I want us to make a pressing tool for guitar makers and repairers, the kind that sits in the ram of a small arbor press and pushes fret wire into its slots. Fingerboards are curved, anywhere from a 6 in (152 mm) radius to dead flat, and on many necks the curve changes from one fret to the next. I want one tool that suits them all, with nothing to swap or set, and that still works when the neck leans 5 degrees to one side. It should press evenly along the wire, touch only the wire and leave no marks on it.

The ram has a blind 3/8 in (9.525 mm) bore, up to 20 mm deep. It pushes on the top of the tool, and a set screw just stops the tool dropping out. Keep the tool under 65 mm tall overall. Wire crowns are 2.4 to 2.8 mm wide and 1.2 to 1.5 mm tall, and the frets get as close as 10 mm apart. A 42 mm fret near the nut should go in with one pull. The longest, about 57 mm, can take a few. Seating takes about 1,000 N, and nothing should bend if someone pulls half as hard again.

It'll live in a drawer in a workshop, so no rust, please, and people should be able to replace a worn part with hand tools. I expect to sell 2,000 a year at around $120, which means parts and assembly need to stay under about $40. How it's made, and by whom, is up to you.

## Design

**What the fingerboard asks for**

A 42 mm fret on a 152 mm radius drops 21² / (2 × 152) = 1.45 mm from its middle to its ends. On a flat board it drops nothing. The tool has to absorb that difference, plus 5 degrees of lean, while sharing 1,000 N evenly. I size for 1,500 N.

**Sharing the force**

1. *Balanced links, not springs.* Four sprung feet would also follow the curve. On the tightest board, though, the outer two sit about 0.9 mm lower than the inner two. To keep their forces within 25 N of each other, a spring could be no stiffer than 28 N/mm, and would need 9 mm of squash to reach 250 N. That costs height and lever stroke. Pivoted beams with equal arms halve the force at each tier, whatever the curve, friction apart.

2. *Four feet.* Two feet would each cover some 21 mm of fret, and a flat sole that long stands 0.36 mm off a 152 mm curve at its ends. Eight feet need a third tier and many more pieces, which works against the $40. With four, the flat of each sole is 4.8 mm long and the error is 0.02 mm.

3. *The tiers.* One main rocker hangs in a clevis. It carries two small rockers, and each of those carries two feet. The arms are 12 mm and 5.75 mm each way. The feet are 11.5 mm apart in a pair and 12.5 mm across the middle. On a 152 mm board each small rocker turns 4.2 degrees, which brings the inner feet about 1 mm closer together, so the extra millimetre in the middle gets used.

**Keeping the links out of each other's way**

4. *Small rocker height.* The foot pivots lie 7 mm below the small rocker's own pivot. The flange on an inner foot's screw (3.15 mm radius) then clears the main rocker's underside by 7 − 2.7 − 3.15 = 1.15 mm when level. It touches at 10.4 degrees, or about 9 once load takes up the play. With a 6 mm drop it would hit before reaching 4.2 degrees.

5. *Forks.* Each small rocker is a 2.85 mm plate in 3.0 mm slots, above and below. The main rocker's fork floors slope at 40 degrees, the angle of the plate's flank at full swing, and stay 0.4 mm clear of it.

6. *Main pivot.* The main rocker is 8 mm thick, with a low hub on each face, 8.5 mm over both, in an 8.65 mm gap. The hubs take the side thrust and hold the rocker's edges about 0.3 mm off the clevis legs. It tilts more than 45 degrees each way.

**Meeting the wire**

7. *Brass feet.* Brass is softer than most fret wire, so the foot should wear before the fret marks. Steel would reverse that, and plain steel would need plating against rust. C360 also cuts fast, so all the links, the clevis and the shank are made of it and left bare.

8. *Groove.* It has a 1.6 mm radius and is 0.7 mm deep, which makes it 2.65 mm wide at the sole. Crowns in the given range, taken as circular arcs, have a radius of 1.42 mm at most, so they settle in its middle. The lowest crown, 1.2 mm, still holds the sole 0.5 mm off the wood.

**Pivots that carry the load and come apart**

9. *Shoulder screws.* Riveted pins are cheaper, but a worn foot could not be replaced. Each screw has a plain shoulder 0.2 mm longer than its fork. The lock nut tightens against the shoulder and cannot pinch the joint, and no thread runs in a bore.

10. *Diameters.* All screws work in double shear. The main screw's bending moment is 500 × (5.91 − 2.13) ≈ 1,890 N·mm. On a 5.42 mm shoulder that gives 121 MPa. The 3.42 mm shoulder used lower down would see about 480 MPa there, past the roughly 450 MPa at which cold-headed 304 yields. In their own places the 3.42 mm rocker screws see 130 MPa and the foot screws 53 MPa. Sharing that diameter means one reamer and one nut size for six pivots.

**Reaching into the ram**

11. *Separate shank.* Cutting shank and clevis from one 18 mm round would take about twice the brass of two pieces. The shank is turned and screws into the clevis with an M5 stud. Its 7.5 mm shoulder carries the force, not the thread: 1,000 N on 24.5 mm² is 41 MPa.

12. *Length.* The head is 9.5 mm in diameter, and the shank stands 24 mm above the clevis, so it bottoms in a 20 mm bore before the clevis meets the ram.

**Making 2,000 a year**

Forging dies would not pay at this volume, since the slots, bores and faces would still need machining. Everything in brass is cut from bar.

- **Shank:** the head is turned on the bar and parted off. Neck, shoulder and stud follow in a second chucking. The thread needs a relief so that the shoulder seats.
- **Clevis:** milled from below, then from above. Both legs are reamed in line.
- **Main rocker:** one hub, the outline, bores and forks in one clamping, then the back. The forks open outwards so that a cutter can pass through.
- **Small rocker (4,000):** outline, chamfer and bores in one clamping, then the back is faced to thickness.
- **Foot (8,000):** grooved while the blank is solid, then outline, bore and slot in one clamping, then the back.
- **Screws (2,000, 4,000 and 8,000):** cold-headed from 304 wire, with thread and relief rolled.
- **Bought:** stainless nylon-insert nuts, one M4 and six M2.5.

**Putting it together**

1. Screw the shank into the clevis with threadlocker until the shoulder seats.
2. Put two feet over each small rocker. Fit the screws from the front and the nuts from the rear.
3. Bring each pair up into a fork of the main rocker and add its screw and nut.
4. Raise the linkage into the clevis and fit the main screw and nut.
5. Oil the pivots and check that every joint swings under its own weight.

**Check against the brief**

- **152 mm to flat, changing curve:** met. Small rockers use 4.2 of about 9 degrees, and feet 2.1 of 25.
- **5 degrees of lean:** met for the tilt, with more than 45 available. Even pressure at that lean is to be tested.
- **Ram bore:** met. The head is 9.5 mm and the shank is 4 mm longer than the deepest bore. The set screw grips the head or catches under it.
- **Under 65 mm tall:** met, at 6.3 + 7 + 2.4 + 16 + 24 = 55.7 mm.
- **Frets 10 mm apart:** met. Foot cheeks reach 3.25 mm from the fret's centre, and the screw heads and nuts, which reach further, ride over 3 mm above the sole.
- **Touches only the wire:** met, with 0.5 mm under the sole at the lowest crown.
- **Even pressure:** to be tested. The arms are equal, but friction of 0.1 in an oiled small pivot moves the force line 0.17 mm, or 3 percent of a 5.75 mm arm, at each pivot. Friction along the wire can add more: if it holds the forces upright on the tightest curve, a small rocker's arms act as 6.2 and 5.2 mm, and with 5 degrees of lean as 6.8 and 4.6 mm. That last case sets the feet of a pair nearly 100 N apart, against the 25 N asked of springs. If the wire's friction proves high enough for it, the 7 mm drop must shrink to about 1.8 mm. Smaller screw flanges alone can't make room for that, so the rockers and feet would need a new layout.
- **No marks on the wire:** to be tested, most of all on soft wire. The pressure where the narrowest crown meets the groove has yet to be worked out.
- **42 mm fret in one pull:** to be tested. The flat soles reach over 40 mm on a flat board but only about 38 mm on the tightest, so the last 2 mm at each end relies on the wire being bent slightly tighter than the board. If the ends stay up, the feet and arms must grow longer.
- **57 mm fret:** takes further strokes to left and right, as allowed.
- **Nothing bends at 1,500 N:** to be tested. The worst screw reaches 195 MPa. The small rocker reaches about 165 MPa on a pessimistic sum, against some 300 for half-hard bar. The main rocker's fork eyes, with walls of about 1 mm, need a proof press, and more metal over the bores if they stretch.
- **No rust:** met by the materials, though bare brass will tarnish.
- **Hand-tool repair:** met for the links and pivots, with hex keys and small spanners. The shank is threadlocked and has no flats, so it and the clevis are best replaced together.
- **$40:** not costed. Bar stock, repeated parts and bought nuts serve it. The feet, milled singly in three clampings, work against it, and so does the shank's second chucking. Every piece and the assembly time must be priced before release.

Two more points. An arbor press can far exceed 1,500 N, and on the sum above the small rockers could yield near 2.7 kN, so the user must stop once the fret is home. That hazard is still open: the client has to be asked whether a warning will do. Thicker small rockers would help only up to about 3.5 kN, where the rocker screws would yield. Solid brass also makes the tool heavy for its size, at an estimated 64 g.

design.py (build123d, millimetres) builds the pieces and their assembly, and ends with product, the parts list, where each made piece names the folder of its shop programs. Its other words: bodies: what moves as one, the first standing still; joins: how the copies of a body hold; joints: a tree, each at 0 in the pose drawn; stops: copies that meet at the end of a range; order: each copy with the way it comes from, and how far; show: about six seconds of the product at work; stands: false if it is held, hung or bolted down; mounted: what a wall, door or bench holds; carries: the load of its use; yearly: how many are made in a year; spec: the ratings, loads, sizes and flows of such a product.

FILE: design.py
"""Self-conforming fret press caul: a whiffletree that shares one press force among four feet."""
from math import asin, atan2, degrees, isclose, radians, sqrt, tan

from build123d import *

# Linkage: equal arms halve the force at each tier
MAIN_ARM, MAIN_DROP = 12, 2.4          # main pivot to each rocker pivot
SMALL_ARM, SMALL_DROP = 5.75, 7        # rocker pivot to each foot pivot
FOOT_DROP = 6.3                        # foot pivot to sole
EYE_R = 2.7                            # ends of the rockers
MAIN_BORE, LINK_BORE = 5.5, 3.5        # H7, reamed in line through each fork, and in each link
RUN_PLAY = 0.08                        # of a screw's shoulder in its bores
HOLE_CHAMFER = 0.2                     # clears the fillet under a screw's head
SIDE_PLAY = 0.15                       # in each fork
END_PLAY = 0.2                         # a shoulder is longer than its fork, which the nut can't pinch

# Shank
HEAD_D, HEAD_L, HEAD_CHAMFER = 9.5, 10, 0.5      # 9.5 h8, for a 3/8 in ram bore
NECK_D, SHANK_L, BLEND_R = 7.5, 24, 7
STUD_D, STUD_PITCH, STUD_L = 5, 0.8, 7.5         # M5, set with threadlocker
RELIEF_D, RELIEF_L, STUD_CHAMFER = 3.8, 1.6, 0.6

# Clevis, with heights from the main pivot
CLEVIS_W, CLEVIS_T, CLEVIS_TOP, SHOULDER_R = 10, 15, 16, 3
ROOF, ROOF_R, CLEVIS_CHAMFER = 8.3, 1.5, 0.2

# Main rocker
MAIN_T, MAIN_CHAMFER = 8, 0.3
HUB_D, HUB_H = 8.5, 0.25               # thrust faces; they keep the edges from wedging in the roof's corners
HUMP_R, HUMP_BLEND, BACK_SLOPE = 5.8, 4, 20
FORK_CLEAR, FORK_SLOPE = 3.1, 40       # a fork's floor: distance from its pivot, and slope

# Small rocker
SMALL_T, ARCH_R, SMALL_CHAMFER = 2.85, 4.8, 0.15

# Foot
FOOT_L, FOOT_T, FOOT_R, FOOT_CHAMFER = 10.2, 6.5, 2.7, 0.4
FLOOR_DROP, FLOOR_R = 3.2, 12.5        # the slot's dished floor: depth under the pivot, and radius
GROOVE_R, GROOVE_DEPTH = 1.6, 0.7      # for fret crowns 2.4 to 2.8 wide and 1.2 or more tall

# Flanged button heads of the shoulder screws: flange diameter and height, dome diameter, head height, key
MAIN_HEAD = 8.6, 0.8, 7.2, 2.4, 2.5
ROCKER_HEAD = 6.6, 0.6, 5.6, 1.7, 2
PIVOT_HEAD = 6.3, 0.6, 5, 1.6, 2
HEAD_FILLET, SOCKET_DEPTH = 0.2, 0.65  # the socket's depth is a share of the head's height
# Their ends, which stand more than two pitches out of the nuts: thread, pitch, length, relief diameter and width
MAIN_END = 4, 0.7, 6.8, 3, 1.1
LINK_END = 2.5, 0.45, 4.7, 1.9, 0.7
# Nylon-insert nuts, tightened against the shoulders: thread, across flats, hexagon height, height
MAIN_NUT = 4, 7, 3.2, 5                # ISO 10511
LINK_NUT = 2.5, 5, 2.3, 3.5            # DIN 985

# Swing of each link until it meets another, in degrees
MAIN_SWING, SMALL_IN, SMALL_OUT, FOOT_TO_PAIR, FOOT_TO_MIDDLE, FOOT_OUT = 49.4, 10.4, 104, 25, 78, 124
SEATING_FORCE = 1000                   # newtons

HUB_T = MAIN_T + 2 * HUB_H
GAP_W, SLOT_W = HUB_T + SIDE_PLAY, SMALL_T + SIDE_PLAY
ROCKER_Z = FOOT_DROP + SMALL_DROP
MAIN_Z = ROCKER_Z + MAIN_DROP
ROCKER_X = [-MAIN_ARM, MAIN_ARM]
FOOT_X = [x + arm for x in ROCKER_X for arm in (-SMALL_ARM, SMALL_ARM)]
MAIN_EYES = [(x, -MAIN_DROP) for x in ROCKER_X]
SMALL_EYES = [(0, 0), (-SMALL_ARM, -SMALL_DROP), (SMALL_ARM, -SMALL_DROP)]
LOBE_X, LOBE_Z = FOOT_L / 2 - FOOT_R, FOOT_R - FOOT_DROP
BLEND_L = sqrt(BLEND_R**2 - (BLEND_R - (HEAD_D - NECK_D) / 2) ** 2)
# Each screw: head, shoulder diameter and length, end
MAIN_SCREW = MAIN_HEAD, MAIN_BORE - RUN_PLAY, CLEVIS_T + END_PLAY, MAIN_END
ROCKER_SCREW = ROCKER_HEAD, LINK_BORE - RUN_PLAY, MAIN_T + END_PLAY, LINK_END
PIVOT_SCREW = PIVOT_HEAD, LINK_BORE - RUN_PLAY, FOOT_T + END_PLAY, LINK_END


def polar(centre, radius, angle):
    return Vector(centre) + Vector(radius, 0).rotate(Axis.Z, angle)


def face_edges(part):
    """The outer edges of a link's front and back."""
    faces = part.faces().filter_by(Plane.XZ).sort_by(Axis.Y)
    return faces[0].outer_wire().edges() + faces[-1].outer_wire().edges()


def hole_edges(part, d):
    return part.edges().filter_by(GeomType.CIRCLE).filter_by(lambda edge: isclose(edge.radius, d / 2))


def make_shank():
    with BuildPart() as shank:
        with BuildSketch(Plane.XZ):
            with BuildLine():
                neck = Polyline((0, -STUD_L), (STUD_D / 2, -STUD_L), (STUD_D / 2, -RELIEF_L),
                                (RELIEF_D / 2, -RELIEF_L), (RELIEF_D / 2, 0), (NECK_D / 2, 0),
                                (NECK_D / 2, SHANK_L - HEAD_L - BLEND_L))
                blend = TangentArc(neck @ 1, (HEAD_D / 2, SHANK_L - HEAD_L), tangent=(0, 1))
                Polyline(blend @ 1, (HEAD_D / 2, SHANK_L), (0, SHANK_L), neck @ 0)
            make_face()
        revolve(axis=Axis.Z)
        chamfer(shank.edges().sort_by(Axis.Z)[-1], HEAD_CHAMFER)
        chamfer(shank.edges().sort_by(Axis.Z)[0], STUD_CHAMFER)
    return shank.part


def make_clevis():
    with BuildPart() as clevis:
        with BuildSketch(Plane.XZ):
            Circle(CLEVIS_W / 2)
            Rectangle(CLEVIS_W, CLEVIS_TOP, align=(Align.CENTER, Align.MIN))
            Circle(MAIN_BORE / 2, mode=Mode.SUBTRACT)
        extrude(amount=CLEVIS_T / 2, both=True)
        chamfer(hole_edges(clevis, MAIN_BORE).sort_by(Axis.Y)[0], HOLE_CHAMFER)
        fillet(clevis.edges().filter_by(Axis.X).group_by(Axis.Z)[-1], SHOULDER_R)
        sides = clevis.faces().filter_by(Plane.YZ).edges().filter_by(Axis.Y, reverse=True)
        chamfer(sides, CLEVIS_CHAMFER)
        with BuildSketch(Plane.YZ):
            RectangleRounded(GAP_W, 2 * ROOF, ROOF_R)
        extrude(amount=CLEVIS_W, both=True, mode=Mode.SUBTRACT)
        with Locations((0, 0, CLEVIS_TOP)):
            Hole(STUD_D / 2, CLEVIS_TOP - ROOF)  # tapped through for the shank
    return clevis.part


def main_rocker_outline():
    belly = -MAIN_DROP - EYE_R
    back = polar(MAIN_EYES[1], EYE_R, 90 - BACK_SLOPE)
    with BuildSketch() as outline:
        with BuildLine():
            Line((0, belly), (MAIN_ARM, belly))
            TangentArc((MAIN_ARM, belly), back, tangent=(1, 0))
            Line(back, (0, back.Y + back.X * tan(radians(BACK_SLOPE))))
            mirror(about=Plane.YZ)
        make_face()
        Circle(HUMP_R, arc_size=180, align=None)
        fillet(outline.vertices().sort_by(Axis.Y)[-2:], HUMP_BLEND)
    return outline.sketch


def make_main_rocker():
    with BuildPart() as rocker:
        with BuildSketch(Plane.XZ):
            add(main_rocker_outline())
            with Locations(MAIN_EYES):
                Circle(LINK_BORE / 2, mode=Mode.SUBTRACT)
        extrude(amount=MAIN_T / 2, both=True)
        chamfer(face_edges(rocker), MAIN_CHAMFER)
        with Locations(Plane.XZ):
            Cylinder(HUB_D / 2, HUB_T)
            Hole(MAIN_BORE / 2)
        chamfer(hole_edges(rocker, MAIN_BORE) + hole_edges(rocker, LINK_BORE), HOLE_CHAMFER)
        with BuildSketch(Plane.XZ):
            with Locations(MAIN_EYES[1]):
                Rectangle(2 * MAIN_ARM, 2 * FORK_CLEAR, rotation=FORK_SLOPE)
            mirror(about=Plane.YZ)
        extrude(amount=SLOT_W / 2, both=True, mode=Mode.SUBTRACT)
    return rocker.part


def small_rocker_outline():
    eye = SMALL_EYES[2]
    flank = degrees(atan2(SMALL_ARM, SMALL_DROP))
    arch = degrees(asin(SMALL_ARM / (ARCH_R + EYE_R)))
    with BuildSketch() as outline:
        with BuildLine():
            apex = CenterArc((0, 0), EYE_R, 90, flank - 90)
            side = Line(apex @ 1, polar(eye, EYE_R, flank))
            end = TangentArc(side @ 1, polar(eye, EYE_R, 270 - arch), tangent=side % 1)
            JernArc(end @ 1, end % 1, ARCH_R, arch)
            mirror(about=Plane.YZ)
        make_face()
    return outline.sketch


def make_small_rocker():
    with BuildPart() as rocker:
        with BuildSketch(Plane.XZ):
            add(small_rocker_outline())
            with Locations(SMALL_EYES):
                Circle(LINK_BORE / 2, mode=Mode.SUBTRACT)
        extrude(amount=SMALL_T / 2, both=True)
        chamfer(hole_edges(rocker, LINK_BORE).group_by(Axis.Y)[0], HOLE_CHAMFER)
        chamfer(face_edges(rocker), SMALL_CHAMFER)
    return rocker.part


def foot_outline():
    with BuildSketch() as outline:
        Polygon((0, 0), (-LOBE_X, LOBE_Z), (LOBE_X, LOBE_Z), align=None)
        offset(amount=FOOT_R)
    return outline.sketch


def make_foot():
    with BuildPart() as foot:
        with BuildSketch(Plane.XZ):
            add(foot_outline())
            Circle(LINK_BORE / 2, mode=Mode.SUBTRACT)
        extrude(amount=FOOT_T / 2, both=True)
        chamfer(hole_edges(foot, LINK_BORE), HOLE_CHAMFER)
        chamfer(face_edges(foot), FOOT_CHAMFER)
        with BuildSketch(Plane.XZ):
            with Locations((0, FLOOR_R - FLOOR_DROP)):
                Circle(FLOOR_R)
        extrude(amount=SLOT_W / 2, both=True, mode=Mode.SUBTRACT)
        # The groove runs along the sole and round both lobes, then straight up into the slot
        radius = FOOT_R + GROOVE_R - GROOVE_DEPTH
        x, z = LOBE_X + radius, LOBE_Z - radius
        with BuildLine(Plane.XZ) as track:
            FilletPolyline((-x, 0), (-x, z), (x, z), (x, 0), radius=radius)
        with BuildSketch(track.line ^ 0):
            Circle(GROOVE_R)
        sweep(path=track.line, mode=Mode.SUBTRACT)
    return foot.part


def screw_section(head, shoulder_d, shoulder_l, end):
    """Half of a shoulder screw, with the countersink that leads into its socket."""
    flange_d, flange_h, dome_d, height, key = head
    d, pitch, length, relief_d, relief_l = end
    sink, neck, tip = height - 0.2 * key, -shoulder_l - relief_l, -shoulder_l - length
    with BuildSketch() as section:
        with BuildLine():
            body = Polyline((0.7 * key, height), (0.6 * key, height), (0.4 * key, sink), (0, sink), (0, tip),
                            (d / 2, tip), (d / 2, neck), (relief_d / 2, neck), (relief_d / 2, -shoulder_l),
                            (shoulder_d / 2, -shoulder_l), (shoulder_d / 2, 0), (flange_d / 2, 0),
                            (flange_d / 2, flange_h), (dome_d / 2, flange_h))
            RadiusArc(body @ 1, body @ 0, -0.6 * dome_d)
        make_face()
        fillet(section.vertices().filter_by_position(Axis.Y, 0, flange_h), HEAD_FILLET)
        chamfer(section.vertices().group_by(Axis.Y)[0].sort_by(Axis.X)[-1], pitch / 2)
    return section.sketch


def make_screw(head, *shank):
    *_, height, key = head
    with BuildPart() as screw:
        with BuildSketch(Plane.XZ):
            add(screw_section(head, *shank))
        revolve(axis=Axis.Z)
        with BuildSketch(Plane.XY.offset(height)):
            RegularPolygon(key / 2, 6, major_radius=False)
        extrude(amount=-SOCKET_DEPTH * height, mode=Mode.SUBTRACT)
    return screw.part


def make_main_screw():
    return make_screw(*MAIN_SCREW)


def make_rocker_screw():
    return make_screw(*ROCKER_SCREW)


def make_pivot_screw():
    return make_screw(*PIVOT_SCREW)


def make_lock_nut(d, flats, hex_h, height):
    corner, bevel, collar = flats / sqrt(3), 0.11 * d, 0.47 * flats
    with BuildPart() as nut:
        with BuildSketch(Plane.XZ) as section:
            Polygon((d / 2, 0), (flats / 2, 0), (corner, bevel), (corner, hex_h - bevel), (flats / 2, hex_h),
                    (collar, hex_h), (collar, height), (d / 2, height), align=None)
            fillet(section.vertices().group_by(Axis.Y)[-1].sort_by(Axis.X)[-1], d / 5)
        revolve(axis=Axis.Z)
        with BuildSketch():
            RegularPolygon(corner, 6)
        extrude(amount=height, mode=Mode.INTERSECT)
    return nut.part


# The six small pivots: x, z, and the thickness of the fork that the screw passes through
PIVOTS = [(x, FOOT_DROP, FOOT_T) for x in FOOT_X] + [(x, ROCKER_Z, MAIN_T) for x in ROCKER_X]
FRONT, BACK = (90, 0, 0), (-90, 0, 0)

if __name__ == "__main__":
    small_rocker, foot = make_small_rocker(), make_foot()
    rocker_screw, pivot_screw, pivot_nut = make_rocker_screw(), make_pivot_screw(), make_lock_nut(*LINK_NUT)
    assembly = Compound(children=[
        Location((0, 0, MAIN_Z + CLEVIS_TOP)) * make_shank(),  # Shank-1
        Location((0, 0, MAIN_Z)) * make_clevis(),  # Clevis-1
        Location((0, 0, MAIN_Z)) * make_main_rocker(),  # Main rocker-1
        *[Location((x, 0, ROCKER_Z)) * small_rocker for x in ROCKER_X],  # Small rocker
        *[Location((x, 0, FOOT_DROP)) * foot for x in FOOT_X],  # Foot
        Location((0, -CLEVIS_T / 2, MAIN_Z), FRONT) * make_main_screw(),  # Main screw-1
        Location((0, CLEVIS_T / 2 + END_PLAY, MAIN_Z), BACK) * make_lock_nut(*MAIN_NUT),  # Main nut-1
        *[Location((x, -MAIN_T / 2, ROCKER_Z), FRONT) * rocker_screw for x in ROCKER_X],  # Rocker screw
        *[Location((x, -FOOT_T / 2, FOOT_DROP), FRONT) * pivot_screw for x in FOOT_X],  # Pivot screw
        *[Location((x, t / 2 + END_PLAY, z), BACK) * pivot_nut for x, z, t in PIVOTS],  # Pivot nut
    ])


def brass(folder):
    return {"folder": folder, "material": "brass C360", "finish": "brass"}


def thread(male, d, pitch, start, end):
    return [{"male": male, "d": d, "pitch": pitch, "from": [0, 0, start], "to": [0, 0, end]}]


def stainless(folder, screw):
    _, _, shoulder_l, (d, pitch, length, _, relief_l) = screw
    return {"folder": folder, "material": "stainless steel 304", "finish": "stainless steel",
            "threads": thread(True, d, pitch, -shoulder_l - relief_l, -shoulder_l - length)}


def hinge(name, on, x, z, low, high):
    return {"name": name, "type": "hinge", "on": on, "moves": name, "at": [x, 0, z], "axis": [0, 1, 0],
            "range": [low, high], "holds_by": "load"}


def bolt(screw, numbers, nuts):
    """The steps that put screws in from the front and their nuts on from the rear."""
    return [{"put": [f"{screw}-{n}" for n in numbers], "from": [0, -1, 0], "travel": 20},
            {"put": [f"Pivot nut-{n}" for n in nuts], "from": [0, 1, 0], "travel": 10}]


def pair(name, n):
    """A small rocker with its two feet, built aside."""
    feet = 2 * n - 1, 2 * n
    return {"group": name, "steps": [{"put": [f"Small rocker-{n}"]},
                                     {"put": [f"Foot-{k}" for k in feet], "from": [0, 0, -1], "travel": 12},
                                     *bolt("Pivot screw", feet, feet)]}


def conform(radius, lean=0):
    """The joint angles that lay all four grooves on a fret of this radius, on a neck that leans."""
    pivots = radius + FOOT_DROP - GROOVE_DEPTH
    foot = degrees(asin(SMALL_ARM / pivots))
    rocker = degrees(asin(MAIN_ARM / (sqrt(pivots**2 - SMALL_ARM**2) + SMALL_DROP)))
    return {"main rocker": lean, "left rocker": -rocker, "right rocker": rocker,
            "foot 1": -foot, "foot 2": foot, "foot 3": -foot, "foot 4": foot}


product = {
    "name": "Self-conforming fret press caul",
    "yearly": 2000,
    "pieces": {
        "Shank": {**brass("shank"), "threads": thread(True, STUD_D, STUD_PITCH, -RELIEF_L, -STUD_L)},
        "Clevis": {**brass("clevis"), "threads": thread(False, STUD_D, STUD_PITCH, CLEVIS_TOP, ROOF)},
        "Main rocker": brass("main_rocker"),
        "Small rocker": brass("small_rocker"),
        "Foot": brass("foot"),
        "Main screw": stainless("main_screw", MAIN_SCREW),
        "Rocker screw": stainless("rocker_screw", ROCKER_SCREW),
        "Pivot screw": stainless("pivot_screw", PIVOT_SCREW),
        "Main nut": {"bought": "ISO10511 M4", "finish": "stainless steel"},
        "Pivot nut": {"bought": "nylon-insert lock nut DIN 985 M2.5 A2", "material": "stainless steel 304",
                      "finish": "stainless steel", "threads": thread(False, *LINK_END[:2], 0, LINK_NUT[2])},
    },
    # A screw with its nut is a captive pin that may turn in its fork; it counts as moving with the fork
    "bodies": {
        "shank": ["Shank-1", "Clevis-1", "Main screw-1", "Main nut-1"],
        "main rocker": ["Main rocker-1", "Rocker screw-1", "Pivot nut-5", "Rocker screw-2", "Pivot nut-6"],
        "left rocker": ["Small rocker-1"],
        "right rocker": ["Small rocker-2"],
        **{f"foot {n}": [f"Foot-{n}", f"Pivot screw-{n}", f"Pivot nut-{n}"] for n in (1, 2, 3, 4)},
    },
    "joins": [["Shank-1", "Clevis-1", "glue"]],  # threadlocker on the stud
    "joints": [
        hinge("main rocker", "shank", 0, MAIN_Z, -MAIN_SWING, MAIN_SWING),
        hinge("left rocker", "main rocker", ROCKER_X[0], ROCKER_Z, -SMALL_IN, SMALL_OUT),
        hinge("right rocker", "main rocker", ROCKER_X[1], ROCKER_Z, -SMALL_OUT, SMALL_IN),
        hinge("foot 1", "left rocker", FOOT_X[0], FOOT_DROP, -FOOT_TO_PAIR, FOOT_OUT),
        hinge("foot 2", "left rocker", FOOT_X[1], FOOT_DROP, -FOOT_TO_MIDDLE, FOOT_TO_PAIR),
        hinge("foot 3", "right rocker", FOOT_X[2], FOOT_DROP, -FOOT_TO_PAIR, FOOT_TO_MIDDLE),
        hinge("foot 4", "right rocker", FOOT_X[3], FOOT_DROP, -FOOT_OUT, FOOT_TO_PAIR),
    ],
    "stops": [{"joint": joint, "at": angle, "between": copies} for joint, angle, *copies in [
        ("main rocker", -MAIN_SWING, "Main rocker-1", "Clevis-1"),
        ("main rocker", MAIN_SWING, "Main rocker-1", "Clevis-1"),
        ("left rocker", -SMALL_IN, "Pivot screw-2", "Main rocker-1"),
        ("left rocker", SMALL_OUT, "Small rocker-1", "Main rocker-1"),
        ("right rocker", SMALL_IN, "Pivot screw-3", "Main rocker-1"),
        ("right rocker", -SMALL_OUT, "Small rocker-2", "Main rocker-1"),
        ("foot 1", -FOOT_TO_PAIR, "Foot-1", "Small rocker-1"),
        ("foot 2", FOOT_TO_PAIR, "Foot-2", "Small rocker-1"),
        ("foot 3", -FOOT_TO_PAIR, "Foot-3", "Small rocker-2"),
        ("foot 4", FOOT_TO_PAIR, "Foot-4", "Small rocker-2"),
        ("foot 1", FOOT_OUT, "Foot-1", "Small rocker-1"),
        ("foot 2", -FOOT_TO_MIDDLE, "Foot-2", "Main rocker-1"),
        ("foot 3", FOOT_TO_MIDDLE, "Foot-3", "Main rocker-1"),
        ("foot 4", -FOOT_OUT, "Foot-4", "Small rocker-2"),
    ]],
    "order": [
        {"put": ["Clevis-1"]},
        {"put": ["Shank-1"], "from": [0, 0, 1], "travel": 12},
        pair("left pair", 1),
        pair("right pair", 2),
        {"group": "linkage", "steps": [{"put": ["Main rocker-1"]},
                                       {"put": ["@left pair"], "from": [0, 0, -1], "travel": 15},
                                       {"put": ["@right pair"], "from": [0, 0, -1], "travel": 15},
                                       *bolt("Rocker screw", (1, 2), (5, 6))]},
        {"put": ["@linkage"], "from": [0, 0, -1], "travel": 20},
        {"put": ["Main screw-1"], "from": [0, -1, 0], "travel": 30},
        {"put": ["Main nut-1"], "from": [0, 1, 0], "travel": 10},
    ],
    "show": [
        {"move": conform(152), "seconds": 1.2},
        {"move": conform(152, lean=25), "seconds": 1.2},
        {"move": conform(152, lean=-25), "seconds": 1.8},
        {"move": conform(305), "seconds": 1},
        {"move": conform(float("inf")), "seconds": 0.8},
    ],
    "stands": False,
    "mounted": ["Shank-1"],  # in the ram of an arbor press
    "carries": [{"on": [f"Foot-{n}" for n in (1, 2, 3, 4)], "newtons": SEATING_FORCE, "way": [0, 0, 1]}],
    "spec": {"size": [45.7, 24.4, 55.7],
             "loads": [{"on": f"Foot-{n}", "newtons": SEATING_FORCE / 4, "way": [0, 0, 1], "at": [x, 0, GROOVE_DEPTH]}
                       for n, x in enumerate(FOOT_X, 1)]},
}
